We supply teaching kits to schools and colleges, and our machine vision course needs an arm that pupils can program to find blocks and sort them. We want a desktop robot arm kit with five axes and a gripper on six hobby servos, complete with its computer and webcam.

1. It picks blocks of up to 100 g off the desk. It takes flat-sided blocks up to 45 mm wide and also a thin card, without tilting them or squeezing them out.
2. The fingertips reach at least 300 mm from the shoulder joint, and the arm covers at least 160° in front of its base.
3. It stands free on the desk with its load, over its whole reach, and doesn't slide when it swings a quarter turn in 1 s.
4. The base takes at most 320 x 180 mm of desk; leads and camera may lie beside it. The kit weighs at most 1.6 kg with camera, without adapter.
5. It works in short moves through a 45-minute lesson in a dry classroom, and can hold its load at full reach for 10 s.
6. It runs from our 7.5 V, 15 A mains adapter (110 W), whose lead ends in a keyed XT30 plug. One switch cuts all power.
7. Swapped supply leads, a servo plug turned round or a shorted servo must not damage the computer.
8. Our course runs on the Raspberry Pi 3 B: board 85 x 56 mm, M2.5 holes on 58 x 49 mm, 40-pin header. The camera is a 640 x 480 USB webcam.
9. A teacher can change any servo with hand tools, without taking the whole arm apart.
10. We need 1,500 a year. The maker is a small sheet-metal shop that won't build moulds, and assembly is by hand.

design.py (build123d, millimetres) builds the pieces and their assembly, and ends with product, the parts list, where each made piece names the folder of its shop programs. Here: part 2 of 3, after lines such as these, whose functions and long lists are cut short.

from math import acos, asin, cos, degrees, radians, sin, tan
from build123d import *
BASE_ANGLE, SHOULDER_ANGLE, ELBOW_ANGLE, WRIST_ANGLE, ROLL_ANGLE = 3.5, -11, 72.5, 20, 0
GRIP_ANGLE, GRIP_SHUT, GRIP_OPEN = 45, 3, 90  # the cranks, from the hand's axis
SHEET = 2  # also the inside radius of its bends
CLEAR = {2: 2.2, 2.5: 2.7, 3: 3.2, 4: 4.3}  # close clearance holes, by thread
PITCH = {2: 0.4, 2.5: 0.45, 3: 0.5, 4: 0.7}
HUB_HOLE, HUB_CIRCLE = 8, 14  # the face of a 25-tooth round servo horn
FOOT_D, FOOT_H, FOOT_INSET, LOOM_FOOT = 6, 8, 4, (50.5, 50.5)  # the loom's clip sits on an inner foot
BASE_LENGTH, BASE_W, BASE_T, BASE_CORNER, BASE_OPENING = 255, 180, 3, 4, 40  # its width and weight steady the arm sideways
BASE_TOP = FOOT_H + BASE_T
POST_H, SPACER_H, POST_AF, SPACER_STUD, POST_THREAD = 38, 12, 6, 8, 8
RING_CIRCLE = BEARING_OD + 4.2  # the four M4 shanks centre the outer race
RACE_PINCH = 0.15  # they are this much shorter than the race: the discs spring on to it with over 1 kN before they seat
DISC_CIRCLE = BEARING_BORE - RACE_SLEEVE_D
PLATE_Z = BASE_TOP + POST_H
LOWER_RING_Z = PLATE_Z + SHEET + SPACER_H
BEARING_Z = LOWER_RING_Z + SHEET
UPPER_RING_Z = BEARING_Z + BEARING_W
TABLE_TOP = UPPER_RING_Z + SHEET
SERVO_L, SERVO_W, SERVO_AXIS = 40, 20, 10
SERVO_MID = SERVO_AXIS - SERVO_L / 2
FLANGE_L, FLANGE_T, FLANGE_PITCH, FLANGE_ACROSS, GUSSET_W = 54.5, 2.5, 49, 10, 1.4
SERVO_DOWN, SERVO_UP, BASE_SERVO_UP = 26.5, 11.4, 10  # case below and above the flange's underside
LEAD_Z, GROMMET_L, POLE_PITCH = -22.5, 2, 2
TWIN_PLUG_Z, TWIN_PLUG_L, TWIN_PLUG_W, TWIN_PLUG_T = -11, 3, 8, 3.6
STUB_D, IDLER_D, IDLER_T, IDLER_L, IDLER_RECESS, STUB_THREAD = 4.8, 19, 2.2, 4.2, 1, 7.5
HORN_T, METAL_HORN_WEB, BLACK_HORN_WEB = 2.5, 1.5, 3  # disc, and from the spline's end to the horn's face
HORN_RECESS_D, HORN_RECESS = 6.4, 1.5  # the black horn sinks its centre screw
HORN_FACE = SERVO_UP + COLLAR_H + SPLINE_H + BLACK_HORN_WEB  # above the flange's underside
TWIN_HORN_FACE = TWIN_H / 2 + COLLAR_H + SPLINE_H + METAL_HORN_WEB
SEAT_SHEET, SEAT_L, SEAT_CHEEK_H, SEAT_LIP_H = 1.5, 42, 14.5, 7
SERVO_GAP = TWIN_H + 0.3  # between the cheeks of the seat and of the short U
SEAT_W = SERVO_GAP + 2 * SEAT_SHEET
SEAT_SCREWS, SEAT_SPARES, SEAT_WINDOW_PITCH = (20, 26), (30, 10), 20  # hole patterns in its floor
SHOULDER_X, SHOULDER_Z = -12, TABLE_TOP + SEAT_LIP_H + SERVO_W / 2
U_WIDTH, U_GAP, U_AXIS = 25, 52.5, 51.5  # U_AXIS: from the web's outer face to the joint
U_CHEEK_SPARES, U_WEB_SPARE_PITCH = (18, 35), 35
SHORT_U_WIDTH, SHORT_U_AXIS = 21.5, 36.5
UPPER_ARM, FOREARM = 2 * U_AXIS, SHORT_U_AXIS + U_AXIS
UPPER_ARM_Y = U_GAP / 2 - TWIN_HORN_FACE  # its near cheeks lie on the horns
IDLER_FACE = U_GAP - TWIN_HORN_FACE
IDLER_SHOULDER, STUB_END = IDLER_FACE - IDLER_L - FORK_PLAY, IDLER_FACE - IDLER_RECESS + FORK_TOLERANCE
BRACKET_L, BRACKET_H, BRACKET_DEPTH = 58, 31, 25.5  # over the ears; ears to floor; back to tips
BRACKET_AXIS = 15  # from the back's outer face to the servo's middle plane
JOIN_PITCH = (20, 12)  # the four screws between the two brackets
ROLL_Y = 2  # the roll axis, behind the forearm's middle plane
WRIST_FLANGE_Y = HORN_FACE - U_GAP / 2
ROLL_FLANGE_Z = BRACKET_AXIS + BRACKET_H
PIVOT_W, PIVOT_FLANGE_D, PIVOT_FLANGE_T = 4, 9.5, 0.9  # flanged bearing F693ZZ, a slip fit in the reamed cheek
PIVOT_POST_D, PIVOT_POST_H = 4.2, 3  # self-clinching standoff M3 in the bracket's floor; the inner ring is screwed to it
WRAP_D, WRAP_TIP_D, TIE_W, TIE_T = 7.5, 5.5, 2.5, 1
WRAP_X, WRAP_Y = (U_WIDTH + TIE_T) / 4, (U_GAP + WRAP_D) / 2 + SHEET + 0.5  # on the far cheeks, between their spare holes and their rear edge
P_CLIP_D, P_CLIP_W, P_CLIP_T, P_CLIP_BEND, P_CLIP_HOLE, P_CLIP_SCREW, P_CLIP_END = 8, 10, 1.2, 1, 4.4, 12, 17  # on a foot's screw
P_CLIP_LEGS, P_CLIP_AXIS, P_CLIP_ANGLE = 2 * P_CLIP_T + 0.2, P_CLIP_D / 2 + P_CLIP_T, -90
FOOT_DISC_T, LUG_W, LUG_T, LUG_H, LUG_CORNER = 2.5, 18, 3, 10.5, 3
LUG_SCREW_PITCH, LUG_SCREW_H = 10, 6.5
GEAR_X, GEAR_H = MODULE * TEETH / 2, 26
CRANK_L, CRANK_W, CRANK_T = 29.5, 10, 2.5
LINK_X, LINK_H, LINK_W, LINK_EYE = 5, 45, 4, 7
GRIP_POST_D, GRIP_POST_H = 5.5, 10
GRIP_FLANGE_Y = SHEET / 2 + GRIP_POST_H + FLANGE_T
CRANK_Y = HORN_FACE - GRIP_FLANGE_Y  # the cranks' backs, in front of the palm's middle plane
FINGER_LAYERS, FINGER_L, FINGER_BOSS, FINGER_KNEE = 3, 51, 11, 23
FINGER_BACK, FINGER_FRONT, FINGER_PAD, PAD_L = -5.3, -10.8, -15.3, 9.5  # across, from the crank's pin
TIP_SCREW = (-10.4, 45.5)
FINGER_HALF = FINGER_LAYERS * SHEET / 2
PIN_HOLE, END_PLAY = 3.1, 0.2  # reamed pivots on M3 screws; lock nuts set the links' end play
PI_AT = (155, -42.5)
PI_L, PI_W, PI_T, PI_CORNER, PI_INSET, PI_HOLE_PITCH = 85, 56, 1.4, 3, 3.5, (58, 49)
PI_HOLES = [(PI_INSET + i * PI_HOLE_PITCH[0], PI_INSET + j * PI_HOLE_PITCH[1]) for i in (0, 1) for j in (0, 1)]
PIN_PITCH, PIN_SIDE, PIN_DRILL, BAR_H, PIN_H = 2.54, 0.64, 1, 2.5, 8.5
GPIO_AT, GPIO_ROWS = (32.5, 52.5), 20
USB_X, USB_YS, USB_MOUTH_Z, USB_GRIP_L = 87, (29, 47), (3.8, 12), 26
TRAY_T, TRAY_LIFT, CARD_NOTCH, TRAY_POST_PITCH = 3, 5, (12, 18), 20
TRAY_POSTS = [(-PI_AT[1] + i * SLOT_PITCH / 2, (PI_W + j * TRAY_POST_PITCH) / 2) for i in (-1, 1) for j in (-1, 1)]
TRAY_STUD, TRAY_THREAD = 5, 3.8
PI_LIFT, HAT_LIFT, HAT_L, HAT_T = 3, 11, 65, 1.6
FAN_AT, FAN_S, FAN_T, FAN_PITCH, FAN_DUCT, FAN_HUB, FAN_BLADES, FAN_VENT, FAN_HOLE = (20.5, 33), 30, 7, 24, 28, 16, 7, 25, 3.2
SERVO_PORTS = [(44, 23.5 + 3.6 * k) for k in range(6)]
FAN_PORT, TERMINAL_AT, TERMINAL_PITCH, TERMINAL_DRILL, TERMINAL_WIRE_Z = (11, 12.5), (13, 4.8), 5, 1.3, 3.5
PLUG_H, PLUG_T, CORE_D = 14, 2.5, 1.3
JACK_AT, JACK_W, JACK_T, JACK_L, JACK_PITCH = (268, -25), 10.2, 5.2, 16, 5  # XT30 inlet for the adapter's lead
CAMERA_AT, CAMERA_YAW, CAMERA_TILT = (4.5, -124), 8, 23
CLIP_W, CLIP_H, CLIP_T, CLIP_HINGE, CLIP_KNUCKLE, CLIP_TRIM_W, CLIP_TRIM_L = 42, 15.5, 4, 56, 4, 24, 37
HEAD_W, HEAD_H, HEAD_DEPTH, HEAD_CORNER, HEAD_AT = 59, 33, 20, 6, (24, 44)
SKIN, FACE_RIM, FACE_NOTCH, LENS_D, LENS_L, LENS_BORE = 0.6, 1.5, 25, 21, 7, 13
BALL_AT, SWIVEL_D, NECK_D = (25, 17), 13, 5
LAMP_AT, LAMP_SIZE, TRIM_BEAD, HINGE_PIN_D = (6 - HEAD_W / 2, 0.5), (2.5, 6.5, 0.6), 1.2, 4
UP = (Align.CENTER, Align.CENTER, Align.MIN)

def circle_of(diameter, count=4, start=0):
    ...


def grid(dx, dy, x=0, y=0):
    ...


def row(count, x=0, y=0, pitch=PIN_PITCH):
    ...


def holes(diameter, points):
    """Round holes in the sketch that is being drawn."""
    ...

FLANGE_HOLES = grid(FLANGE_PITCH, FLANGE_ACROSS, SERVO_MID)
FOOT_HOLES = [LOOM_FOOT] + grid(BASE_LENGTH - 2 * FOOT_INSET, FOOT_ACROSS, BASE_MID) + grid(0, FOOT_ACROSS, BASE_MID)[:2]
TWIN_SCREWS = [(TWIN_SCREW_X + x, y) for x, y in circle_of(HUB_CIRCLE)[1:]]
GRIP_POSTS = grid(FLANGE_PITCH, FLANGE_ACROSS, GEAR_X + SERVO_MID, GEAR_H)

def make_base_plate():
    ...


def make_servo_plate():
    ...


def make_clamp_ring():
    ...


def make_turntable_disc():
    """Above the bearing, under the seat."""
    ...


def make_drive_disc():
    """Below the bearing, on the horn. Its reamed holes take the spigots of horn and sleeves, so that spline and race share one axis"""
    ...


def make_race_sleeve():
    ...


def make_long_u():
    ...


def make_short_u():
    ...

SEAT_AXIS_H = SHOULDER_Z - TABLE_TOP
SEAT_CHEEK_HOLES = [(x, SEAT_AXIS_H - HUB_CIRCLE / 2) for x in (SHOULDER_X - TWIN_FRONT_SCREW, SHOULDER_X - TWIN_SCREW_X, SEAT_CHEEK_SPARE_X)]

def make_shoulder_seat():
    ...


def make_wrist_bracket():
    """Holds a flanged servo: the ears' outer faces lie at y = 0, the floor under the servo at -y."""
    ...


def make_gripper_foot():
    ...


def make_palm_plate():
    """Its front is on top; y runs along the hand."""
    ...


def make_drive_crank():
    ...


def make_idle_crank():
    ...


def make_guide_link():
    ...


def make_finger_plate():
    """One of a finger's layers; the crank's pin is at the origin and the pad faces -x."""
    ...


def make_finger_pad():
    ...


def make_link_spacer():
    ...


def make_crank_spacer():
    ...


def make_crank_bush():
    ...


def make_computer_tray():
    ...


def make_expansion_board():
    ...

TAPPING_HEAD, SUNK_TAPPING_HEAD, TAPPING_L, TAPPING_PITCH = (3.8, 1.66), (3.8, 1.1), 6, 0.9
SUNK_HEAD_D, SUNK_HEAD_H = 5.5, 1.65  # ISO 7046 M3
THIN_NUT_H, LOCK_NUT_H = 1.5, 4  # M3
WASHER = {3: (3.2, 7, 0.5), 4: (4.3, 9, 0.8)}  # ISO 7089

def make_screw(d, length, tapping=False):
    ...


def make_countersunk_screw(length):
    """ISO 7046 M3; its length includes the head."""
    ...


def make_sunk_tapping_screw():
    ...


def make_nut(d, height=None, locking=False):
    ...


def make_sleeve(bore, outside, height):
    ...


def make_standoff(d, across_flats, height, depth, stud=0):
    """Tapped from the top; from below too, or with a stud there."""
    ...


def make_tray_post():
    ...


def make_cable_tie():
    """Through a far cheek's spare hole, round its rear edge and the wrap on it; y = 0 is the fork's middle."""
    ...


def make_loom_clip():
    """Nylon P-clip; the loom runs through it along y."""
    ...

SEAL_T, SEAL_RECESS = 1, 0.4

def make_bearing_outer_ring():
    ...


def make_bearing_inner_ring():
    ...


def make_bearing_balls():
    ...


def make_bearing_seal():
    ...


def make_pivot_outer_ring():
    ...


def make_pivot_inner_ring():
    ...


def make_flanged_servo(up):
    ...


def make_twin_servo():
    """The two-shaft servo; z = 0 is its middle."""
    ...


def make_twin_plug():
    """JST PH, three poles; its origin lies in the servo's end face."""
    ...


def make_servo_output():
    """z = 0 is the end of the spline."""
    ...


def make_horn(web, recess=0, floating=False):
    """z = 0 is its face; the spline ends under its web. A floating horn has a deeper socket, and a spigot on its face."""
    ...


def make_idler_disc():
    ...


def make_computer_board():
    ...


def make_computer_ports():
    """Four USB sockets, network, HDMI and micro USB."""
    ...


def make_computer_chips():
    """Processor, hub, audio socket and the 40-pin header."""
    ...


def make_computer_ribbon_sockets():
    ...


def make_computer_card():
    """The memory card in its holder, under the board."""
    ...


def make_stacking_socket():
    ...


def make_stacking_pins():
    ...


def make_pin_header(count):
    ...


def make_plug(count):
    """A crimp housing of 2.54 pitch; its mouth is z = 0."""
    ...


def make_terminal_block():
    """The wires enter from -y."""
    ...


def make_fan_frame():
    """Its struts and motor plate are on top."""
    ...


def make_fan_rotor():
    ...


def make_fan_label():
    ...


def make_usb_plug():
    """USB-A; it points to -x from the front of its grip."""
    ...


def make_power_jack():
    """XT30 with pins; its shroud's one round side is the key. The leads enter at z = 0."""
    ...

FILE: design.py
# ======== Bought: webcam
def clip_side(skin=0):
    """The clip's upper jaw from the side; skin grows its front and top."""
    with BuildSketch() as side:
        Polygon((-skin, 0), (CLIP_T, 0), (2 * CLIP_T, CLIP_H - CLIP_T), (CLIP_TRIM_L, CLIP_H - CLIP_T), (CLIP_HINGE, CLIP_KNUCKLE),
                (CLIP_HINGE, 2 * CLIP_KNUCKLE), (CLIP_TRIM_L + 3, CLIP_H + skin), (-skin, CLIP_H + skin), align=None)
        fillet(side.vertices().filter_by(lambda v: v.Y > CLIP_H / 2 + 1 and v.X < CLIP_TRIM_L / 2), 3 + skin)
    return side.sketch


def trim_patch(beyond):
    """The skin over the clip's front and top, as far as the trim reaches and beyond."""
    with BuildPart() as patch:
        extrude(Plane.XZ * clip_side(SKIN), amount=CLIP_W / 2, both=True)
        with BuildSketch() as plan:
            with Locations((-2, 0)):
                Rectangle(CLIP_TRIM_L + 2 + beyond, CLIP_TRIM_W + 2 * beyond, align=(Align.MIN, Align.CENTER))
            fillet(plan.vertices().group_by(Axis.X)[-1], 8 + beyond)
            holes(SWIVEL_D, [(BALL_AT[0], 0)])
        extrude(amount=2 * CLIP_H, mode=Mode.INTERSECT)
        extrude(Plane.XZ * clip_side(), amount=CLIP_W, both=True, mode=Mode.SUBTRACT)
        with Locations((1, 0, 0)):
            Box(CLIP_HINGE, CLIP_W, CLIP_H - 3, align=(Align.MIN, Align.CENTER, Align.MIN), mode=Mode.SUBTRACT)
    return patch.part


def make_webcam_clip():
    half = CLIP_W / 2 + 0.5
    with BuildPart() as clip:
        extrude(Plane.XZ * clip_side(), amount=CLIP_W / 2, both=True)
        fillet(clip.faces().filter_by(Axis.Y).edges().filter_by(lambda e: e.center().X < 2 or e.center().Z > CLIP_H - 0.1), 1.2)
        add(trim_patch(TRIM_BEAD) - trim_patch(0))  # a bead runs round the trim
        with BuildSketch(Plane.XZ):  # the lower jaw, folded under
            with Locations((CLIP_HINGE, CLIP_KNUCKLE)):
                Circle(CLIP_KNUCKLE)
            with Locations((CLIP_HINGE - 17, CLIP_T / 2)):
                SlotCenterToCenter(34, CLIP_T)
        extrude(amount=half, both=True)
        with Locations(*[Location((CLIP_HINGE, s * half, CLIP_KNUCKLE), (90, 0, 0)) for s in (-1, 1)]):  # the hinge pin lies sunk
            Cylinder(HINGE_PIN_D / 2, 2, mode=Mode.SUBTRACT)
        with Locations((BALL_AT[0], 0, BALL_AT[1])):  # the swivel's ball
            Sphere(SWIVEL_D / 2)
    return clip.part


def make_webcam_clip_trim():
    return trim_patch(0)


def head_side(skin=0):
    """The head from the side; its face lies at x = 0."""
    with BuildSketch() as side:
        with Locations((HEAD_DEPTH / 2, 0)):
            RectangleRounded(HEAD_DEPTH + 2 * skin, HEAD_H + 2 * skin, HEAD_CORNER + skin)
    return side.sketch


HEAD_PLACE = Pos(HEAD_AT[0], 0, HEAD_AT[1]) * Rot(0, CAMERA_TILT, 0)
SWIVEL_IN_HEAD = (HEAD_PLACE.inverse() * Pos(BALL_AT[0], 0, BALL_AT[1])).position


def make_webcam_head():
    with BuildPart() as head:
        extrude(Plane.XZ * head_side(), amount=HEAD_W / 2, both=True)
        fillet(head.faces().filter_by(Axis.Y).edges(), 1.2)
        with Locations((HEAD_DEPTH / 2 + 2, 0, 0)):  # the seam between front and back
            Box(0.3, HEAD_W + 2, HEAD_H + 2, mode=Mode.SUBTRACT)
            Box(0.3, HEAD_W - 1.2, HEAD_H - 1.2)
        with Locations((HEAD_DEPTH / 2 + 2, HEAD_W / 6, HEAD_H / 2)):
            Box(3.5, 7, 2)  # the snapshot button
        with Locations(Location((0, 0, 0), (0, -90, 0))):
            Cylinder(LENS_BORE / 2, LENS_L - 1.5, align=UP)  # the lens barrel
        with Locations(Location((1.5 - LENS_L, 0, 0), (0, 90, 0))):
            Cone(LENS_BORE / 2 - 1.5, 3, 1.5, align=UP, mode=Mode.SUBTRACT)
        neck = Vector(HEAD_DEPTH / 2, 0, 2 - HEAD_H / 2) - SWIVEL_IN_HEAD
        with Locations(Plane(SWIVEL_IN_HEAD, z_dir=neck)):
            Cylinder(NECK_D / 2, neck.length, align=UP)
            Sphere(SWIVEL_D / 2, mode=Mode.SUBTRACT)
    return head.part


def make_webcam_face():
    with BuildPart() as face:
        extrude(Plane.XZ * head_side(SKIN), amount=HEAD_W / 2 - FACE_RIM, both=True)
        extrude(Plane.XZ * head_side(), amount=HEAD_W, both=True, mode=Mode.SUBTRACT)
        with Locations((HEAD_DEPTH / 2 - 1, 0, 0)):
            Box(HEAD_DEPTH, HEAD_W, 2 * HEAD_H, align=(Align.MIN, Align.CENTER, Align.CENTER), mode=Mode.SUBTRACT)
        with BuildSketch(Plane.YZ):  # round the lens, the microphone and the lamp
            with Locations((0, HEAD_H / 2)):
                RectangleRounded(FACE_NOTCH, HEAD_H + FACE_NOTCH, FACE_NOTCH / 2 - 3)
            with Locations((HEAD_W / 2 - 13, -7)):
                Circle(0.7)
            with Locations(LAMP_AT):
                RectangleRounded(*LAMP_SIZE)
        extrude(amount=HEAD_DEPTH, both=True, mode=Mode.SUBTRACT)
        with Locations((HEAD_DEPTH / 2, 0, -HEAD_H / 2)):
            Cylinder(NECK_D, 4, mode=Mode.SUBTRACT)
    return face.part


def make_webcam_lamp():
    with BuildPart() as lamp:
        with BuildSketch(Plane.YZ):
            with Locations(LAMP_AT):
                RectangleRounded(*LAMP_SIZE)
        extrude(amount=-SKIN - 0.2)
    return lamp.part


def make_webcam_ring():
    with BuildPart() as ring:
        Cylinder(LENS_D / 2, LENS_L, align=UP)
        fillet(ring.edges().group_by(Axis.Z)[-1], 1)
        Cylinder(LENS_BORE / 2, LENS_L, align=UP, mode=Mode.SUBTRACT)
    return ring.part


def make_webcam_lens():
    with BuildPart() as lens:
        Cylinder(2.9, 1.2, align=UP)
        fillet(lens.edges().group_by(Axis.Z)[-1], 1)
    return lens.part


# ======== Where the links stand; along each link runs its z, and the joints' axes lie along y
FLOOR = Location()
FLIP, NEAR, FAR = Rot(180, 0, 0), Rot(90, 0, 0), Rot(-90, 0, 0)
TURN = Rot(0, 0, BASE_ANGLE)
UPPER = TURN * Pos(SHOULDER_X, 0, SHOULDER_Z) * Rot(0, -SHOULDER_ANGLE, 0)
FORE = UPPER * Pos(0, 0, UPPER_ARM) * Rot(0, -ELBOW_ANGLE, 0)
WRIST = FORE * Pos(0, 0, FOREARM) * Rot(0, -WRIST_ANGLE, 0)
HAND = WRIST * Pos(0, ROLL_Y, ROLL_FLANGE_Z + HORN_FACE) * Rot(0, 0, ROLL_ANGLE)
PALM = HAND * NEAR
BASE_SERVO = Pos(0, 0, PLATE_Z - FLANGE_T) * Rot(0, 0, 180)
BASE_HORN = TURN * Pos(0, 0, LOWER_RING_Z) * Rot(0, 0, 45)
SHOULDER_SERVO = TURN * Pos(SHOULDER_X, 0, SHOULDER_Z) * NEAR * Rot(0, 0, 180)
ELBOW_SERVO = FORE * NEAR * Rot(0, 0, -90)
ELBOW_FORK = UPPER * Pos(0, 0, UPPER_ARM)
PITCH_SERVO = WRIST * Pos(0, WRIST_FLANGE_Y, 0) * NEAR
PITCH_HORN = FORE * Pos(0, -U_GAP / 2, FOREARM) * NEAR
PITCH_PIVOT = FORE * Pos(0, U_GAP / 2 + SHEET + PIVOT_FLANGE_T, FOREARM) * FAR
ROLL_SERVO = WRIST * Pos(0, ROLL_Y, ROLL_FLANGE_Z)
ON_SERVO = Pos(SERVO_MID, BRACKET_AXIS, 0) * NEAR  # a wrist bracket on its servo
GRIP_SERVO = PALM * Pos(GEAR_X, GEAR_H, -GRIP_FLANGE_Y)
SIDES = {1: "upper", -1: "lower"}
CRANKS = {s: PALM * Pos(s * GEAR_X, GEAR_H) * Rot(0, 0, -s * GRIP_ANGLE) for s in SIDES}
LINKS = {s: PALM * Pos(s * LINK_X, LINK_H) * Rot(0, 0, -s * GRIP_ANGLE) for s in SIDES}
FINGERS = {s: CRANKS[s] * Pos(0, CRANK_L) * Rot(0, 0, s * GRIP_ANGLE) for s in SIDES}
TRAY = Pos(*PI_AT, BASE_TOP + TRAY_LIFT) * Rot(0, 0, 90)
PI = TRAY * Pos(0, 0, TRAY_T + PI_LIFT + PI_T)
HAT = PI * Pos(0, 0, HAT_LIFT + HAT_T)
FAN = HAT * Pos(*FAN_AT)
USB = PI * Pos(USB_X, USB_YS[1], USB_MOUTH_Z[1])
JACK = Pos(*JACK_AT, JACK_T / 2) * Rot(0, 90, 0)
LOOM_CLIP = Pos(*FOOT_HOLES[0], BASE_TOP) * Rot(0, 0, P_CLIP_ANGLE) * Pos(-P_CLIP_SCREW, 0)
FORE_TIE, UPPER_TIE = FORE * Pos(0, 0, FOREARM - U_CHEEK_SPARES[1]), UPPER * Pos(0, UPPER_ARM_Y, U_CHEEK_SPARES[1])
CAMERA = Pos(*CAMERA_AT) * Rot(0, 0, CAMERA_YAW)
HEAD = CAMERA * HEAD_PLACE

PLACES, BODIES, JOINS = {}, {"base": []}, []


def point(frame, *xyz):
    return [round(v, 3) for v in (frame * Pos(*xyz)).position] if xyz else point(frame, 0, 0, 0)


def direction(frame, way=(0, 0, 1)):
    return [round(v, 6) for v in (frame * Pos(*way)).position - frame.position]


def put(piece, body, frame, points=((0, 0),), z=0, down=False, way=(0, 0, 1), travel=25):
    """A step of the assembly: copies of a piece stand at points of a frame, at height z, and come from the way, in the piece's own axes."""
    names = []
    for x, y in points:
        place = frame * Pos(x, y, z) * (FLIP if down else FLOOR)
        PLACES.setdefault(piece, []).append(place)
        names.append(f"{piece}-{len(PLACES[piece])}")
    BODIES.setdefault(body, []).extend(names)
    return {"put": names, "from": direction(place, way), "travel": travel}


def together(*steps):
    """The parts of one bought unit go in at once."""
    return {**steps[0], "put": [name for step in steps for name in step["put"]]}


def group(name, frame, steps, way=(0, 0, 1), travel=40):
    return [{"group": name, "steps": steps}, {"put": ["@" + name], "from": direction(frame, way), "travel": travel}]


def joined(step, other, how):
    JOINS.extend([name, other, how] for name in step["put"])
    return step


def servo(kind, body, frame, driven, horn, web, way, travel=45):
    return together(put(f"{kind} case", body, frame, way=way, travel=travel), put(f"{kind} output", driven, horn, z=-web))


def twin_discs(body, fork):
    """Horn and idler of a two-shaft servo, lined up with the fork that they carry."""
    return [put("Metal horn", body, fork * NEAR, z=TWIN_HORN_FACE), put("Idler disc", body, fork * FAR, z=IDLER_FACE)]


def fork_screws(body, servo_body, fork, horn_screw="Screw M2x5"):
    return [put("Screw M3x6", body, fork * NEAR, z=TWIN_HORN_FACE),
            put("Screw M3x6", servo_body, fork * FAR, z=STUB_END),
            put(horn_screw, body, fork * NEAR, circle_of(HUB_CIRCLE), TWIN_HORN_FACE + SHEET),
            put("Screw M2x4", body, fork * FAR, circle_of(HUB_CIRCLE), IDLER_FACE + SHEET)]


def web_screws(body, webs):
    return [put("Screw M2.5x6", body, webs, circle_of(HUB_CIRCLE), SHEET, travel=12), put("Nut M2.5", body, webs, circle_of(HUB_CIRCLE), -SHEET, True, travel=8)]


def under_flange(piece, body, frame, z):
    """Nuts or washers; they slide in from the servo's ends."""
    return [put(piece, body, frame, end, z, True, (s, 0, 0), 15) for s, end in ((-1, FLANGE_HOLES[:2]), (1, FLANGE_HOLES[2:]))]


def flange_screws(frame):
    return [*under_flange("Nut M4", "wrist", frame, -SHEET), put("Screw M4x8", "wrist", frame, FLANGE_HOLES, FLANGE_T)]


def finger(s):
    """Three layers, their tip screw and rubber pad, and the crank's pin."""
    body, frame = f"{SIDES[s]} finger", FINGERS[s]
    layers = [put("Finger plate", body, frame * Rot(0, 90 - 90 * s, 0), z=k * SHEET - FINGER_HALF) for k in range(FINGER_LAYERS)]
    tip = [(s * TIP_SCREW[0], TIP_SCREW[1])]
    pad = put("Finger pad", body, frame * Pos(s * FINGER_PAD, FINGER_L - PAD_L / 2) * Rot(0, -90 * s, 0), travel=8)
    for layer in layers:
        joined(pad, *layer["put"], "glue")
    return [put("Crank spacer", body, frame, z=FINGER_HALF, way=(0, 0, -1), travel=8),
            *group(body, frame, [*layers, put("Screw M3x10", body, frame, tip, FINGER_HALF), put("Lock nut M3", body, frame, tip, -FINGER_HALF, True), pad], (0, 1, 0)),
            put("Screw M3x16", body, frame, z=CRANK_Y + CRANK_T + END_PLAY),
            put("Lock nut M3", body, frame, z=-FINGER_HALF, down=True, travel=8)]


def guide_links(s):
    frame, face, ends = LINKS[s], FINGER_HALF + END_PLAY / 2, (("hand", (0, 0)), (f"{SIDES[s]} finger", (0, CRANK_L)))
    return [put("Link spacer", "hand", frame, z=SHEET / 2, travel=12), put("Link spacer", "hand", frame, z=-SHEET / 2, down=True, travel=12),
            put("Guide link", f"{SIDES[s]} front link", frame, z=face, way=(0, 0, 1), travel=12),
            put("Guide link", f"{SIDES[s]} back link", frame, z=-face - SHEET, way=(0, 0, -1), travel=12),
            *[put("Screw M3x16", body, frame, [at], face + SHEET + END_PLAY / 2) for body, at in ends],
            *[put("Lock nut M3", body, frame, [at], -face - SHEET - END_PLAY / 2, True, travel=10) for body, at in ends]]

def order_of_assembly():
    """Each servo is centred before its horn goes on. Screws in metal that have no lock nut take medium thread lock.
    The eight studs and screws that pass through the computer tray are the exception: they go in clean and dry, to 0.1 N m.
    The four inner M4 x 20 screws are pulled up solid on their sleeves, to 1 N m. The four outer ones turn freely in the brass
    spacers and take 0.2 N m: 1 kN on the outer race, where the arm's moment lifts with 50 N."""
    posts, disc_screws, seat_screws = circle_of(RING_CIRCLE), circle_of(DISC_CIRCLE), grid(*SEAT_SCREWS)
    below, sideways = (0, 0, -1), (0, -1, 0)
    upper_webs, fore_webs = UPPER * Pos(0, UPPER_ARM_Y, U_AXIS), FORE * Pos(0, 0, SHORT_U_AXIS)
    cheek_screw = lambda x, z: (x, z - SEAT_AXIS_H + SHOULDER_Z)
    joining = grid(*JOIN_PITCH, SERVO_MID, ROLL_Y)
    lug_screws = row(2, 0, LUG_SCREW_H, LUG_SCREW_PITCH)
    drive_horn, fan_screws = CRANKS[1] * Pos(0, 0, CRANK_Y), grid(FAN_PITCH, FAN_PITCH)
    return [
        put("Base plate", "base", FLOOR, z=FOOT_H),
        put("Foot", "base", FLOOR, FOOT_HOLES, way=below),
        put("Screw M3x10", "base", FLOOR, FOOT_HOLES[1:], BASE_TOP),
        *group("pedestal", FLOOR, [
            put("Drive disc", "turntable", TURN, z=LOWER_RING_Z),
            put("Base horn", "turntable", BASE_HORN, way=below),
            put("Screw M2x5", "turntable", BASE_HORN, circle_of(HUB_CIRCLE), SHEET),
            put("Race sleeve", "turntable", TURN, disc_screws, UPPER_RING_Z - RACE_PINCH, True, below),
            together(put("Bearing inner ring", "turntable", TURN, z=BEARING_Z), put("Bearing outer ring", "base", FLOOR, z=BEARING_Z),
                     put("Bearing balls", "base", FLOOR, z=BEARING_Z),
                     *[joined(put("Bearing seal", "base", FLOOR, z=z), "Bearing outer ring-1", "press") for z in (BEARING_Z + SEAL_RECESS, UPPER_RING_Z - SEAL_RECESS - SEAL_T)]),
            *group("upper disc", FLOOR, [
                put("Turntable disc", "turntable", TURN, z=UPPER_RING_Z),
                put("Shoulder seat", "turntable", TURN, z=TABLE_TOP),
                put("Screw M2x6", "turntable", TURN, seat_screws, TABLE_TOP + SEAT_SHEET),
                put("Nut M2", "turntable", TURN, seat_screws, UPPER_RING_Z, True)]),
            put("Screw M4x20", "turntable", TURN, disc_screws, TABLE_TOP),
            put("Washer M4", "turntable", TURN, disc_screws, LOWER_RING_Z, True),
            put("Nut M4", "turntable", TURN, disc_screws, LOWER_RING_Z - WASHER[4][2], True),
            *group("stand", FLOOR, [
                put("Servo plate", "base", BASE_SERVO, z=FLANGE_T),
                put("Post spacer", "base", FLOOR, posts, PLATE_Z + SHEET),
                put("Post", "base", FLOOR, posts, BASE_TOP, way=below),
                put("Clamp ring", "base", FLOOR, z=LOWER_RING_Z)], below),
            put("Clamp ring", "base", FLOOR, z=UPPER_RING_Z),
            put("Screw M4x20", "base", FLOOR, posts, TABLE_TOP),
            # The servo goes in last and finds its place by the horn, in the 0.4 play of its flange holes. The horn takes no centre screw,
            # so the bearing alone sets the height, and the spline carries torque only.
            servo("Base servo", "base", BASE_SERVO, "turntable", BASE_HORN, METAL_HORN_WEB, below),
            *[put("Nut M4", "base", BASE_SERVO, FLANGE_HOLES[k::2], FLANGE_T + SHEET, way=(0, s, 0), travel=60) for k, s in enumerate((-1, 1))],
            put("Screw M4x8", "base", BASE_SERVO, FLANGE_HOLES, 0, True, travel=12)]),
        put("Screw M4x8", "base", FLOOR, posts, FOOT_H, True),
        # Shoulder and upper arm
        servo("Arm servo", "turntable", SHOULDER_SERVO, "upper arm", UPPER * NEAR * Pos(0, 0, TWIN_HORN_FACE), METAL_HORN_WEB, sideways),
        put("Tapping screw", "turntable", TURN * NEAR, [cheek_screw(*p) for p in SEAT_CHEEK_HOLES[:2]], SEAT_W / 2),
        put("Tapping screw", "turntable", TURN * NEAR, [cheek_screw(*SEAT_CHEEK_HOLES[1])], -SEAT_W / 2, True),
        put("Sunk tapping screw", "turntable", TURN * NEAR, [cheek_screw(*SEAT_CHEEK_HOLES[0])], -SEAT_W / 2, True),
        joined(put("Servo plug", "turntable", SHOULDER_SERVO, [(SERVO_AXIS, 0)], TWIN_PLUG_Z, way=(1, 0, 0)), "Arm servo case-1", "press"),
        *twin_discs("upper arm", UPPER),
        *group("upper arm", UPPER, [put("Long U", "upper arm", upper_webs, down=True), put("Long U", "upper arm", upper_webs), *web_screws("upper arm", upper_webs)]),
        *fork_screws("upper arm", "turntable", UPPER, "Screw M2x4"),  # they end inside the horn, which turns over the seat's front screw
        # Elbow and forearm
        *group("forearm", FORE, [
            put("Long U", "forearm", fore_webs),
            put("Short U", "forearm", fore_webs, down=True),
            *web_screws("forearm", fore_webs),
            servo("Arm servo", "forearm", ELBOW_SERVO, "upper arm", ELBOW_FORK * NEAR * Pos(0, 0, TWIN_HORN_FACE), METAL_HORN_WEB, (1, 0, 0)),
            put("Tapping screw", "forearm", ELBOW_SERVO, TWIN_SCREWS, SERVO_GAP / 2 + SHEET),
            put("Tapping screw", "forearm", ELBOW_SERVO, TWIN_SCREWS, -SERVO_GAP / 2 - SHEET, True),
            joined(put("Servo plug", "forearm", ELBOW_SERVO, [(SERVO_AXIS, 0)], TWIN_PLUG_Z, way=(1, 0, 0)), "Arm servo case-2", "press"),
            *twin_discs("upper arm", ELBOW_FORK)]),
        *fork_screws("upper arm", "forearm", ELBOW_FORK),
        # Wrist
        *group("wrist", WRIST, [
            put("Wrist bracket", "wrist", PITCH_SERVO * ON_SERVO),
            joined(put("Pivot post", "wrist", PITCH_SERVO, z=SHEET - BRACKET_H, down=True, way=below), "Wrist bracket-1", "press"),
            put("Wrist bracket", "wrist", ROLL_SERVO * ON_SERVO, way=(0, 1, 0)),
            put("Screw M3x6", "wrist", WRIST, joining, BRACKET_AXIS - SHEET, True),
            put("Thin nut M3", "wrist", WRIST, joining, BRACKET_AXIS + SHEET),
            servo("Wrist servo", "wrist", PITCH_SERVO, "forearm", PITCH_HORN, BLACK_HORN_WEB, sideways),
            *flange_screws(PITCH_SERVO),
            servo("Wrist servo", "wrist", ROLL_SERVO, "hand", HAND, BLACK_HORN_WEB, sideways),
            *flange_screws(ROLL_SERVO),
            put("Black horn", "forearm", PITCH_HORN)]),
        together(put("Pivot outer ring", "forearm", PITCH_PIVOT), put("Pivot inner ring", "wrist", PITCH_PIVOT)),
        put("Screw M3x8", "wrist", PITCH_PIVOT),
        put("Screw M3x6", "forearm", PITCH_HORN, z=-HORN_RECESS),
        put("Screw M2x5", "forearm", PITCH_HORN, circle_of(HUB_CIRCLE), SHEET),
        # Gripper
        put("Black horn", "hand", HAND),
        put("Screw M3x6", "hand", HAND, z=-HORN_RECESS),
        put("Gripper foot", "hand", HAND),
        put("Screw M2x5", "hand", HAND, circle_of(HUB_CIRCLE, 2, 90), FOOT_DISC_T),
        *group("gripper", HAND, [
            put("Palm plate", "hand", PALM, z=-SHEET / 2),
            put("Gripper post", "hand", PALM, GRIP_POSTS, -SHEET / 2, True),
            put("Countersunk screw M3x6", "hand", PALM, GRIP_POSTS, SHEET / 2),
            put("Crank bush", "hand", CRANKS[-1], z=SHEET / 2),
            put("Countersunk screw M3x16", "hand", CRANKS[-1], z=-SHEET / 2, down=True),
            put("Idle crank", "idle crank", CRANKS[-1], z=CRANK_Y + END_PLAY / 2),
            put("Washer M3", "hand", CRANKS[-1], z=CRANK_Y + CRANK_T + END_PLAY),
            put("Lock nut M3", "hand", CRANKS[-1], z=CRANK_Y + CRANK_T + END_PLAY + WASHER[3][2]),
            servo("Gripper servo", "hand", GRIP_SERVO, "drive crank", drive_horn, BLACK_HORN_WEB, below),
            put("Black horn", "drive crank", drive_horn),
            put("Drive crank", "drive crank", drive_horn),
            put("Screw M2x5", "drive crank", drive_horn, circle_of(HUB_CIRCLE, 2, 90), CRANK_T),
            put("Screw M3x6", "drive crank", drive_horn, z=-HORN_RECESS),
            # The servo is shifted until the teeth close on a 0.2 feeler, and only then screwed tight: it can go 0.5 either way, and needs 0.15
            *under_flange("Washer M3", "hand", GRIP_SERVO, 0),
            put("Screw M3x8", "hand", GRIP_SERVO, FLANGE_HOLES, -WASHER[3][2], True, travel=35),
            *finger(1), *guide_links(1), *finger(-1), *guide_links(-1)]),
        put("Lug screw", "hand", PALM, lug_screws, SHEET / 2 + LUG_T),
        put("Nut M3", "hand", PALM, lug_screws, -SHEET / 2, True, travel=8),
        # Computer, expansion board and leads
        *group("computer", FLOOR, [
            put("Computer tray", "base", TRAY),
            put("Tray post", "base", TRAY, TRAY_POSTS, -TRAY_LIFT, way=below),
            put("Thin nut M3", "base", TRAY, TRAY_POSTS, TRAY_T),
            put("Screw M2.5x12", "base", TRAY, PI_HOLES, 0, True),
            put("Board spacer", "base", TRAY, PI_HOLES, TRAY_T),
            together(put("Computer board", "base", PI),
                     *[joined(put(f"Computer {part}", "base", PI), "Computer board-1", "solder") for part in ("ports", "chips", "ribbon sockets")],
                     joined(put("Computer card", "base", PI, [(0, PI_W)], -PI_T, True), "Computer board-1", "solder")),
            put("Board standoff", "base", PI, PI_HOLES)]),
        put("Screw M3x6", "base", TRAY, TRAY_POSTS, -TRAY_LIFT - BASE_T, True),
        *group("expansion board", FLOOR, [
            put("Expansion board", "base", HAT, z=-HAT_T),
            together(put("Stacking socket", "base", HAT, [GPIO_AT], -HAT_T, way=below),
                     joined(put("Stacking pins", "base", HAT, [GPIO_AT], -HAT_T), "Expansion board-1", "solder")),
            joined(put("Servo header", "base", HAT, SERVO_PORTS), "Expansion board-1", "solder"),
            joined(put("Fan header", "base", HAT, [FAN_PORT]), "Expansion board-1", "solder"),
            joined(put("Terminal block", "base", HAT, [TERMINAL_AT]), "Expansion board-1", "solder"),
            together(put("Fan frame", "base", FAN), put("Fan rotor", "fan", FAN), put("Fan label", "base", FAN, z=FAN_T)),
            put("Screw M2.5x12", "base", FAN, fan_screws, FAN_T),
            put("Nut M2.5", "base", FAN, fan_screws, -HAT_T, True)]),
        put("Screw M2.5x6", "base", HAT, PI_HOLES),
        *[joined(put("Lead plug", "base", HAT, [port], BAR_H), f"Servo header-{k + 1}", "press") for k, port in enumerate(SERVO_PORTS)],
        joined(put("Fan plug", "base", HAT, [FAN_PORT], BAR_H), "Fan header-1", "press"),
        {**joined(put("Cable tie", "forearm", FORE_TIE), "Long U-3", "tie"), "in_place": "tied"},
        {**joined(put("Cable tie", "upper arm", UPPER_TIE), "Long U-1", "tie"), "in_place": "tied"},
        put("Loom clip", "base", LOOM_CLIP),
        put("Screw M3x10", "base", FLOOR, FOOT_HOLES[:1], BASE_TOP + P_CLIP_LEGS),
        together(put("Webcam clip", "base", CAMERA), put("Webcam clip trim", "base", CAMERA),
                 *[put(f"Webcam {part}", "base", HEAD) for part in ("head", "face", "lamp")],
                 put("Webcam ring", "base", HEAD * Rot(0, -90, 0)), put("Webcam lens", "base", HEAD * Rot(0, -90, 0), z=LENS_L - 3)),
        joined(put("USB plug", "base", USB, way=(1, 0, 0)), "Computer ports-1", "press"),
        put("Power jack", "base", JACK, way=(-1, 0, 0)),
    ]


def copies(piece, shape):
    return [place * shape for place in PLACES[piece]]


# ======== Cables. A station is (body, frame, point, the way in which a flat lead's cores lie side by side), and its heading if that is fixed
X, Y, Z, DOWNWARD = (1, 0, 0), (0, 1, 0), (0, 0, 1), (0, 0, -1)
# The wrap is held by the two ties and the clip, and runs outside the far cheeks. Its loops behind gripper and turntable are the slack
WRAP = [("hand", HAND, (25, 90, -27), Y), ("wrist", WRIST, (12, 87, 20), Z), ("wrist", WRIST, (3, 70, 8), Z), ("wrist", WRIST, (4, 47, 0), Z),
        ("forearm", FORE, (6, 35, 72), Y), ("forearm", FORE_TIE, (WRAP_X, WRAP_Y, 0), Y, DOWNWARD), ("forearm", FORE, (11, 44, 16), Y),
        ("forearm", FORE, (6, 45, 1), Y), ("upper arm", UPPER, (7, 44, 97), Y), ("upper arm", UPPER, (WRAP_X, 38, 65), Y),
        ("upper arm", UPPER_TIE, (WRAP_X, WRAP_Y, 0), Y, DOWNWARD), ("upper arm", UPPER, (5, 39, 16), Y),
        ("turntable", TURN, (4, 57, 93), Y), ("turntable", TURN, (27, 81, 71), Y), ("base", FLOOR, (55, 110, 48), Z), ("base", FLOOR, (46, 118, 24), Z),
        ("base", FLOOR, (23, 100, 18), Z), ("base", FLOOR, (23, 78, 16), Z),
        ("base", LOOM_CLIP, (0, -P_CLIP_W / 2, P_CLIP_AXIS), Z, Y), ("base", LOOM_CLIP, (0, P_CLIP_W / 2, P_CLIP_AXIS), Z, Y),
        ("base", FLOOR, (84, 56, 33), Y), ("base", FLOOR, (106, 35, 55), Y)]


def cable(d, finish, stations, beside=0):
    """beside: how far this core lies from the middle of its lead."""
    middle = [Vector(point(frame, *at)) for _, frame, at, *_ in stations]
    chords = [(b - a).normalized() for a, b in zip(middle, middle[1:])]
    through = []
    for k, (body, frame, _, across, *heading) in enumerate(stations):
        way = Vector(direction(frame, *heading)) if heading else sum(chords[max(k - 1, 0):k + 1], Vector()).normalized()
        side = Vector(direction(frame, across))
        side = (side - way * side.dot(way)).normalized() * side.length
        through.append([body, [round(v, 2) for v in middle[k] + side * beside], [round(v, 3) for v in way]])
    return {"d": d, "finish": finish, "through": through}


def in_wrap(first, lane):
    """The wrap's stations from the first on, in one of its five lanes."""
    lanes = []
    for (body, frame, at, across, *heading), (_, _, way) in zip(WRAP, cable(WRAP_D, "", WRAP)["through"]):
        aside = Vector(way).cross(Vector(direction(frame, across))).normalized() * lane * CORE_D
        lanes.append((body, Pos(aside) * frame, at, across, *heading))
    return lanes[first:]


def servo_lead(port, stations, colours=("white", "red", "black")):
    """Three cores: pulse, supply and ground."""
    x, y = SERVO_PORTS[port]
    top = BAR_H + PLUG_H
    ends = [("base", HAT, (x + 10, y + 1, top + 9 + 0.5 * port), Y), ("base", HAT, (x, y, top), (PIN_PITCH / CORE_D, 0, 0), DOWNWARD)]
    return [cable(CORE_D, f"{colour} plastic", stations + ends, k * CORE_D) for k, colour in enumerate(colours, -1)]


def cables():
    poles, plain = (0, POLE_PITCH / CORE_D, 0), ("white", "white", "black")
    flanged, twin = ((SERVO_AXIS + GROMMET_L, 0, LEAD_Z), poles, X), ((SERVO_AXIS + TWIN_PLUG_L, 0, TWIN_PLUG_Z), poles, X)
    terminal = lambda s: [("base", HAT, (TERMINAL_AT[0] + s * TERMINAL_PITCH / 2, TERMINAL_AT[1] - out, TERMINAL_WIRE_Z), X) for out in (1, 9)]
    jack = lambda s: [("base", JACK, (0, s * JACK_PITCH / 2, z), Y) for z in (-10, 0)]
    return [
        *servo_lead(0, [("hand", GRIP_SERVO, *flanged), ("hand", HAND, (33, 44, 26), Y), ("hand", HAND, (32, 63, 18), Z), ("hand", HAND, (29, 82, -2), Y), *in_wrap(0, 0)]),
        *servo_lead(1, [("wrist", ROLL_SERVO, *flanged), ("wrist", WRIST, (21, 8, 22), Y), ("wrist", WRIST, (20, 20, 21), X), ("wrist", WRIST, (14, 36, 19), Y),
                        ("wrist", WRIST, (7, 44, 5), Y), *in_wrap(4, 1)]),
        # The leads cross the far cheeks' planes where the cheeks don't sweep; a second tie, on the upper arm, holds the shoulder's there
        *servo_lead(2, [("wrist", PITCH_SERVO, *flanged), ("wrist", WRIST, (21, 17, 5), Y), ("wrist", WRIST, (21, 22, 15), Y), ("wrist", WRIST, (16, 29, 21), Z),
                        ("wrist", WRIST, (8, 36, 17), Y), ("wrist", WRIST, (3, 38, 3), Y), *in_wrap(4, -1)]),
        *servo_lead(3, [("forearm", ELBOW_SERVO, *twin), ("forearm", ELBOW_SERVO, (23, 0, -15), Y), ("upper arm", UPPER, (16, 22, 85), Y),
                        ("upper arm", UPPER, (15, 33, 85), Z), ("upper arm", UPPER, (10, 42, 81), Z), *in_wrap(9, 2)], plain),
        *servo_lead(4, [("turntable", SHOULDER_SERVO, *twin), ("turntable", TURN, (-34, 10.5, 103), Y), ("turntable", TURN, (-25, 10, 113), Y),
                        ("turntable", TURN, (-6, 14, 113), Y), ("turntable", TURN, (14, 17, 115), Y), ("upper arm", UPPER, (15.5, 22.5, 39), Z),
                        ("upper arm", UPPER, (13.5, 31, 45), Z), *in_wrap(10, -2)], plain),
        *servo_lead(5, [("base", BASE_SERVO, *flanged), ("base", FLOOR, (-22, 12, 24), Z), ("base", FLOOR, (-5, 24, 25), Z), ("base", FLOOR, (55, 26, 31), Z),
                        ("base", FLOOR, (82, 30, 52), Y), ("base", FLOOR, (104, 27, 62), Y)]),
        cable(WRAP_TIP_D, "black plastic", WRAP[:5]),
        cable(WRAP_D, "black plastic", WRAP[4:]),
        *[cable(2.6, finish, terminal(s) + [("base", FLOOR, (210, -25 + s * 2, 17 + s * 2), Y)] + jack(s)) for s, finish in ((1, "red plastic"), (-1, "black plastic"))],
        *[cable(1, finish, [("base", FAN, (0, -FAN_S / 2, FAN_T - 0.5), (2, 0, 0), (0, -1, 0)), ("base", HAT, (23, 11, 15), X), ("base", HAT, (18, 12.5, 27), Y),
                            ("base", HAT, (*FAN_PORT, BAR_H + PLUG_H), (2, 0, 0), DOWNWARD)], s * 0.6) for s, finish in ((-1, "red plastic"), (1, "black plastic"))],
        cable(3.5, "dark grey plastic", [("base", HEAD, (HEAD_DEPTH, 8, -4), Y, X), ("base", FLOOR, (57, -88, 27), Z), ("base", FLOOR, (45, -71, 18), Z),
                                         ("base", FLOOR, (28, -65, BASE_TOP + 2.5), Z), ("base", FLOOR, (15, -50, BASE_TOP + 2), Z), ("base", FLOOR, (31, -18, BASE_TOP + 2), Z),
                                         ("base", FLOOR, (45, 24, BASE_TOP + 2), Z), ("base", FLOOR, (74, 50, BASE_TOP + 2.5), Z), ("base", FLOOR, (78, 84, 17), Z),
                                         ("base", USB, (USB_GRIP_L + 28, 15, -9), Z), ("base", USB, (USB_GRIP_L, 0, 0), Z, (-1, 0, 0))]),
    ]


def made(folder, finish, material="aluminium 5052-H32"):
    return {"folder": folder, "material": material, "finish": finish}


def bought(name, material, finish, grams, threads=(), **more):
    return {"bought": name, "material": material, "finish": finish, "grams": grams, **({"threads": list(threads)} if threads else {}), **more}


def standard(name, finish="nickel"):
    return {"bought": name, "material": "steel", "finish": finish}


def thread(d, z0, z1, at=(0, 0), male=False):
    return {"male": male, "d": d, "pitch": PITCH[d], "from": [*at, z0], "to": [*at, z1]}


def hinge(name, on, moves, frame, axis=Z, travel=None, drawn=0):
    return {"name": name, "type": "hinge", "on": on, "moves": moves, "at": point(frame), "axis": direction(frame, axis),
            **({"range": [travel[0] - drawn, travel[1] - drawn]} if travel else {})}


if __name__ == "__main__":
    order = order_of_assembly()
    output, wrist_case = make_servo_output(), make_flanged_servo(SERVO_UP)
    assembly = Compound(children=[
        *copies("Base plate", make_base_plate()),  # Base plate
        *copies("Servo plate", make_servo_plate()),  # Servo plate
        *copies("Clamp ring", make_clamp_ring()),  # Clamp ring
        *copies("Turntable disc", make_turntable_disc()),  # Turntable disc
        *copies("Drive disc", make_drive_disc()),  # Drive disc
        *copies("Race sleeve", make_race_sleeve()),  # Race sleeve
        *copies("Shoulder seat", make_shoulder_seat()),  # Shoulder seat
        *copies("Long U", make_long_u()),  # Long U
        *copies("Short U", make_short_u()),  # Short U
        *copies("Wrist bracket", make_wrist_bracket()),  # Wrist bracket
        *copies("Gripper foot", make_gripper_foot()),  # Gripper foot
        *copies("Palm plate", make_palm_plate()),  # Palm plate
        *copies("Drive crank", make_drive_crank()),  # Drive crank
        *copies("Idle crank", make_idle_crank()),  # Idle crank
        *copies("Guide link", make_guide_link()),  # Guide link
        *copies("Finger plate", make_finger_plate()),  # Finger plate
        *copies("Finger pad", make_finger_pad()),  # Finger pad
        *copies("Link spacer", make_link_spacer()),  # Link spacer
        *copies("Crank spacer", make_crank_spacer()),  # Crank spacer
        *copies("Crank bush", make_crank_bush()),  # Crank bush
        *copies("Computer tray", make_computer_tray()),  # Computer tray
        *copies("Expansion board", make_expansion_board()),  # Expansion board
        *copies("Base servo case", make_flanged_servo(BASE_SERVO_UP)),  # Base servo case
        *copies("Base servo output", output),  # Base servo output
        *copies("Arm servo case", make_twin_servo()),  # Arm servo case
        *copies("Arm servo output", output),  # Arm servo output
        *copies("Wrist servo case", wrist_case),  # Wrist servo case
        *copies("Wrist servo output", output),  # Wrist servo output
        *copies("Gripper servo case", wrist_case),  # Gripper servo case
        *copies("Gripper servo output", output),  # Gripper servo output
        *copies("Servo plug", make_twin_plug()),  # Servo plug
        *copies("Metal horn", make_horn(METAL_HORN_WEB)),  # Metal horn
        *copies("Base horn", make_horn(METAL_HORN_WEB, floating=True)),  # Base horn
        *copies("Black horn", make_horn(BLACK_HORN_WEB, HORN_RECESS)),  # Black horn
        *copies("Idler disc", make_idler_disc()),  # Idler disc
        *copies("Bearing outer ring", make_bearing_outer_ring()),  # Bearing outer ring
        *copies("Bearing inner ring", make_bearing_inner_ring()),  # Bearing inner ring
        *copies("Bearing balls", make_bearing_balls()),  # Bearing balls
        *copies("Bearing seal", make_bearing_seal()),  # Bearing seal
        *copies("Pivot outer ring", make_pivot_outer_ring()),  # Pivot outer ring
        *copies("Pivot inner ring", make_pivot_inner_ring()),  # Pivot inner ring
        *copies("Pivot post", make_sleeve(3, PIVOT_POST_D, PIVOT_POST_H)),  # Pivot post
        *copies("Foot", make_sleeve(3, FOOT_D, FOOT_H)),  # Foot
        *copies("Post", make_standoff(4, POST_AF, POST_H, POST_THREAD)),  # Post
        *copies("Post spacer", make_standoff(4, POST_AF, SPACER_H, POST_THREAD, SPACER_STUD)),  # Post spacer
        *copies("Gripper post", make_sleeve(3, GRIP_POST_D, GRIP_POST_H)),  # Gripper post
        *copies("Tray post", make_tray_post()),  # Tray post
        *copies("Board spacer", make_sleeve(CLEAR[2.5], 5, PI_LIFT)),  # Board spacer
        *copies("Board standoff", make_standoff(2.5, 5, HAT_LIFT, HAT_LIFT / 2)),  # Board standoff
        *copies("Screw M2x4", make_screw(2, 4)),  # Screw M2x4
        *copies("Screw M2x5", make_screw(2, 5)),  # Screw M2x5
        *copies("Screw M2x6", make_screw(2, 6)),  # Screw M2x6
        *copies("Screw M2.5x6", make_screw(2.5, 6)),  # Screw M2.5x6
        *copies("Screw M2.5x12", make_screw(2.5, 12)),  # Screw M2.5x12
        *copies("Screw M3x6", make_screw(3, 6)),  # Screw M3x6
        *copies("Screw M3x8", make_screw(3, 8)),  # Screw M3x8
        *copies("Screw M3x10", make_screw(3, 10)),  # Screw M3x10
        *copies("Screw M3x16", make_screw(3, 16)),  # Screw M3x16
        *copies("Screw M4x8", make_screw(4, 8)),  # Screw M4x8
        *copies("Screw M4x20", make_screw(4, 20)),  # Screw M4x20
        *copies("Lug screw", make_screw(3, 8)),  # Lug screw
        *copies("Tapping screw", make_screw(2, TAPPING_L, tapping=True)),  # Tapping screw
        *copies("Sunk tapping screw", make_sunk_tapping_screw()),  # Sunk tapping screw
        *copies("Countersunk screw M3x6", make_countersunk_screw(6)),  # Countersunk screw M3x6
        *copies("Countersunk screw M3x16", make_countersunk_screw(16)),  # Countersunk screw M3x16
        *copies("Nut M2", make_nut(2)),  # Nut M2
        *copies("Nut M2.5", make_nut(2.5)),  # Nut M2.5
        *copies("Nut M3", make_nut(3)),  # Nut M3
        *copies("Nut M4", make_nut(4)),  # Nut M4
        *copies("Thin nut M3", make_nut(3, THIN_NUT_H)),  # Thin nut M3
        *copies("Lock nut M3", make_nut(3, locking=True)),  # Lock nut M3
        *copies("Washer M3", make_sleeve(*WASHER[3])),  # Washer M3
        *copies("Washer M4", make_sleeve(*WASHER[4])),  # Washer M4
        *copies("Cable tie", make_cable_tie()),  # Cable tie
        *copies("Loom clip", make_loom_clip()),  # Loom clip
        *copies("Computer board", make_computer_board()),  # Computer board
        *copies("Computer ports", make_computer_ports()),  # Computer ports
        *copies("Computer chips", make_computer_chips()),  # Computer chips
        *copies("Computer ribbon sockets", make_computer_ribbon_sockets()),  # Computer ribbon sockets
        *copies("Computer card", make_computer_card()),  # Computer card
        *copies("Stacking socket", make_stacking_socket()),  # Stacking socket
        *copies("Stacking pins", make_stacking_pins()),  # Stacking pins
        *copies("Servo header", make_pin_header(3)),  # Servo header
        *copies("Fan header", make_pin_header(2)),  # Fan header
        *copies("Lead plug", make_plug(3)),  # Lead plug
        *copies("Fan plug", make_plug(2)),  # Fan plug
        *copies("Terminal block", make_terminal_block()),  # Terminal block
        *copies("Fan frame", make_fan_frame()),  # Fan frame
        *copies("Fan rotor", make_fan_rotor()),  # Fan rotor
        *copies("Fan label", make_fan_label()),  # Fan label
        *copies("USB plug", make_usb_plug()),  # USB plug
        *copies("Power jack", make_power_jack()),  # Power jack
        *copies("Webcam clip", make_webcam_clip()),  # Webcam clip
        *copies("Webcam clip trim", make_webcam_clip_trim()),  # Webcam clip trim
        *copies("Webcam head", make_webcam_head()),  # Webcam head
        *copies("Webcam face", make_webcam_face()),  # Webcam face
        *copies("Webcam lamp", make_webcam_lamp()),  # Webcam lamp
        *copies("Webcam ring", make_webcam_ring()),  # Webcam ring
        *copies("Webcam lens", make_webcam_lens()),  # Webcam lens
    ])

    BLUE, BLACK, CAMERA_BLUE = "#0a96dc anodised aluminium", "#29292d anodised aluminium", "#14c3dc plastic"
    BASE_SERVO_NAME = "hobby servo LD-1501MG, digital, metal gears, 180 deg, 7.4 V, 1.5 N m"
    ARM_SERVO_NAME = "hobby servo LDX-218, two shafts, digital, metal gears, 180 deg, 7.4 V, 1.7 N m"
    WRIST_SERVO_NAME = "hobby servo LFD-06, digital, stall protection, 180 deg, 7.4 V, 0.6 N m"
    GRIP_SERVO_NAME = "hobby servo LDX-335MG, digital, stall protection, 180 deg, 7.4 V, 1.5 N m"
    BEARING, PIVOT = "thin section ball bearing 6815-2RS, 75 x 95 x 10", "flanged ball bearing F693ZZ, 3 x 8 x 4"
    COMPUTER, WEBCAM = "single-board computer Raspberry Pi 3 B with memory card, 5 V 7 W", "USB webcam 640 x 480 with clip, 5 V 0.5 W"
    FAN_NAME, SOCKET = "axial fan 30 x 30 x 7, 5 V 0.6 W", "pin socket 2 x 20, 2.54 mm pitch, 8.5 mm high"
    SPLINE_THREAD, HORN_THREADS = [thread(3, 0, -6)], lambda t: [thread(2, 0, -t, at) for at in circle_of(HUB_CIRCLE)]
    PITCH_AXIS, HALF_TURN = (0, -1, 0), (-90, 90)

    product = {
        "name": "Vision servo robot arm kit",
        "yearly": 1500,
        "pieces": {
            "Base plate": made("base_plate", BLACK),
            "Servo plate": made("servo_plate", BLUE),
            "Clamp ring": made("clamp_ring", BLUE),
            "Turntable disc": made("turntable_disc", BLUE),
            "Drive disc": made("drive_disc", BLUE),
            "Race sleeve": made("race_sleeve", "nickel", "brass C360"),
            "Shoulder seat": made("shoulder_seat", BLUE),
            "Long U": made("long_u", BLUE),
            "Short U": made("short_u", BLUE),
            "Wrist bracket": made("wrist_bracket", BLUE),
            "Gripper foot": made("gripper_foot", BLACK, "aluminium 6061-T6"),
            "Palm plate": made("palm_plate", BLACK),
            "Drive crank": made("drive_crank", BLACK, "aluminium 6061-T6"),
            "Idle crank": made("idle_crank", BLACK, "aluminium 6061-T6"),
            "Guide link": made("guide_link", BLACK),
            "Finger plate": made("finger_plate", BLACK),
            "Finger pad": made("finger_pad", "black rubber", "rubber NBR"),
            "Link spacer": made("link_spacer", "nickel", "brass C360"),
            "Crank spacer": made("crank_spacer", "nickel", "brass C360"),
            "Crank bush": made("crank_bush", "nickel", "brass C360"),
            "Computer tray": made("computer_tray", "clear", "acrylic"),
            "Expansion board": made("expansion_board", "black plastic", "FR4"),
            "Base servo case": bought(BASE_SERVO_NAME, "PA6-GF30", "black plastic", 59),
            "Base servo output": bought(BASE_SERVO_NAME, "brass", "brass", 1.2, SPLINE_THREAD),

            "Arm servo case": bought(ARM_SERVO_NAME, "PA6-GF30", "black plastic", 59, [thread(3, -STUB_END, STUB_THREAD - STUB_END)]),
            "Arm servo output": bought(ARM_SERVO_NAME, "brass", "brass", 1.2, SPLINE_THREAD),
            "Wrist servo case": bought(WRIST_SERVO_NAME, "PA6-GF30", "black plastic", 46),
            "Wrist servo output": bought(WRIST_SERVO_NAME, "brass", "brass", 1.2, SPLINE_THREAD),
            "Gripper servo case": bought(GRIP_SERVO_NAME, "PA6-GF30", "black plastic", 59),
            "Gripper servo output": bought(GRIP_SERVO_NAME, "brass", "brass", 1.2, SPLINE_THREAD),
            "Servo plug": bought("plug JST PH, 3 poles, 2 A", "PA6", "white plastic", 0.3),
            "Metal horn": bought("round servo horn 25T, 20 mm, aluminium", "aluminium 6061-T6", "aluminium", 2.2, HORN_THREADS(HORN_T)),
            "Base horn": bought("round servo horn 25T, 20 mm, with 8 mm spigot, aluminium", "aluminium 6061-T6", "aluminium", 2.4, HORN_THREADS(HORN_T)),
            "Black horn": bought("round servo horn 25T, 20 mm, recessed, black anodised aluminium", "aluminium 6061-T6", BLACK, 2.3, HORN_THREADS(HORN_T)),
            "Idler disc": bought("servo idler disc, 19 mm, aluminium", "aluminium 6061-T6", "aluminium", 1.5, HORN_THREADS(IDLER_T)),
            "Bearing outer ring": bought(BEARING, "bearing steel", "ground steel", 58),
            "Bearing inner ring": bought(BEARING, "bearing steel", "ground steel", 60),
            "Bearing balls": bought(BEARING, "bearing steel", "ground steel", 22),
            "Bearing seal": bought(BEARING, "rubber NBR on steel", "black rubber", 4),
            "Pivot outer ring": bought(PIVOT, "bearing steel", "ground steel", 0.7),
            "Pivot inner ring": bought(PIVOT, "bearing steel", "ground steel", 0.25),
            "Pivot post": standard("STANDOFF M3x3", "zinc steel"),
            "Foot": bought("round standoff M3 x 8, tapped through, nylon", "PA6", "#d8d8d8 plastic", 0.25, [thread(3, 0, FOOT_H)]),
            "Post": bought("hexagon standoff M4 x 38, female-female, brass", "brass", "brass", 8.4, [thread(4, 0, POST_THREAD), thread(4, POST_H, POST_H - POST_THREAD)]),
            "Post spacer": bought("hexagon standoff M4 x 12 + 8, male-female, brass", "brass", "brass", 3.1,
                                  [thread(4, 0, -SPACER_STUD, male=True), thread(4, SPACER_H, SPACER_H - POST_THREAD)]),
            "Gripper post": bought("round standoff M3 x 10, tapped through, aluminium", "aluminium 6061-T6", BLACK, 0.5, [thread(3, 0, GRIP_POST_H)]),
            "Tray post": bought("hexagon standoff M3 x 5 + 5, male-female, brass", "brass", "nickel", 1.1,
                                [thread(3, 0, TRAY_THREAD), thread(3, TRAY_LIFT, TRAY_LIFT + TRAY_STUD, male=True)]),
            "Board spacer": bought("round spacer M2.5 x 3, nylon", "PA6", "white plastic", 0.05),
            "Board standoff": bought("hexagon standoff M2.5 x 11, tapped through, nickel-plated brass", "brass", "nickel", 1.6, [thread(2.5, 0, HAT_LIFT)]),
            **{name: standard(name.replace("Screw", "ISO7045")) for name in PLACES if name.startswith(("Screw M2", "Screw M3"))},
            **{f"Screw M4x{length}": bought(f"pan head screw JIS B 1111 M4 x {length}, cross recess", "steel", "nickel", round(0.6 + 0.09 * length, 1), [thread(4, 0, -length, male=True)])
               for length in (8, 20)},
            **{name: standard(name.replace("Nut", "ISO4032")) for name in PLACES if name.startswith("Nut M")},
            "Lug screw": standard("ISO7045 M3x8", "blackened steel"),
            "Tapping screw": standard("TAPPING 2x6"),
            "Sunk tapping screw": bought("countersunk tapping screw for plastics 2 x 6, cross recess", "steel", "nickel", 0.15,
                                         [{"male": True, "d": 2, "pitch": -TAPPING_PITCH, "from": [0, 0, -SUNK_TAPPING_HEAD[1]], "to": [0, 0, -TAPPING_L]}]),
            "Countersunk screw M3x6": bought("countersunk screw ISO 7046 M3 x 6", "steel", "blackened steel", 0.4, [thread(3, -SUNK_HEAD_H, -6, male=True)]),
            "Countersunk screw M3x16": bought("countersunk screw ISO 7046 M3 x 16", "steel", "nickel", 0.9, [thread(3, -SUNK_HEAD_H, -16, male=True)]),
            "Thin nut M3": standard("ISO4035 M3"),
            "Lock nut M3": standard("ISO10511 M3"),
            "Washer M3": standard("ISO7089 M3"),
            "Washer M4": standard("ISO7089 M4"),
            "Cable tie": bought("cable tie 2.5 x 100", "PA6", "black plastic", 0.3, flexible=True),
            "Loom clip": bought("nylon P-clip 8 mm, 10 wide, M4, black", "PA6", "black plastic", 0.75, flexible=True),
            "Computer board": bought(COMPUTER, "FR4", "#2f8f46 paint", 17),
            "Computer ports": bought(COMPUTER, "tinned steel", "nickel", 19),
            "Computer chips": bought(COMPUTER, "epoxy", "black plastic", 5),
            "Computer ribbon sockets": bought(COMPUTER, "PA6", "#ece8dc plastic", 1),
            "Computer card": bought(COMPUTER, "tinned steel", "nickel", 0.7),
            "Stacking socket": bought(SOCKET, "PBT-GF30", "black plastic", 2.8),
            "Stacking pins": bought(SOCKET, "brass", "nickel", 0.4),
            "Servo header": bought("pin header 1 x 3, 2.54 mm pitch, 3 A", "brass in PBT", "black plastic", 0.2),
            "Fan header": bought("pin header 1 x 2, 2.54 mm pitch, 3 A", "brass in PBT", "black plastic", 0.12),
            "Lead plug": bought("servo plug, supply in the middle, 3 poles, 2.54 mm pitch, 3 A", "PA6", "black plastic", 0.5),
            "Fan plug": bought("crimp plug, 2 poles, 2.54 mm pitch, 3 A", "PA6", "#e0402e plastic", 0.3),
            "Terminal block": bought("terminal block, 2 poles, 5.00 mm, 300 V 16 A", "PA6", "#2b8fe0 plastic", 1.6),
            "Fan frame": bought(FAN_NAME, "PBT-GF30", "black plastic", 3.5),
            "Fan rotor": bought(FAN_NAME, "PBT-GF30", "black plastic", 2.5),
            "Fan label": bought(FAN_NAME, "PET", "white plastic", 0.05),
            "USB plug": bought("USB-A plug, moulded on the webcam's lead", "PVC", "black plastic", 6),
            "Power jack": bought("inline plug XT30, keyed, 15 A, for the 7.5 V 15 A adapter", "PA6", "black plastic", 1.2),
            "Webcam clip": bought(WEBCAM, "ABS", "#2c2c32 plastic", 30),
            "Webcam clip trim": bought(WEBCAM, "ABS", CAMERA_BLUE, 1),
            "Webcam head": bought(WEBCAM, "ABS", "#2c2c32 plastic", 28),
            "Webcam face": bought(WEBCAM, "ABS", CAMERA_BLUE, 1.5),
            "Webcam lamp": bought(WEBCAM, "PC", "white plastic", 0.1),
            "Webcam ring": bought(WEBCAM, "ABS", "#e4e6e8 paint", 1.6),
            "Webcam lens": bought(WEBCAM, "glass", "#44585a plastic", 0.2),
        },
        "bodies": BODIES,
        # Plugs are held by their spring contacts and pull off by hand
        "joins": JOINS,
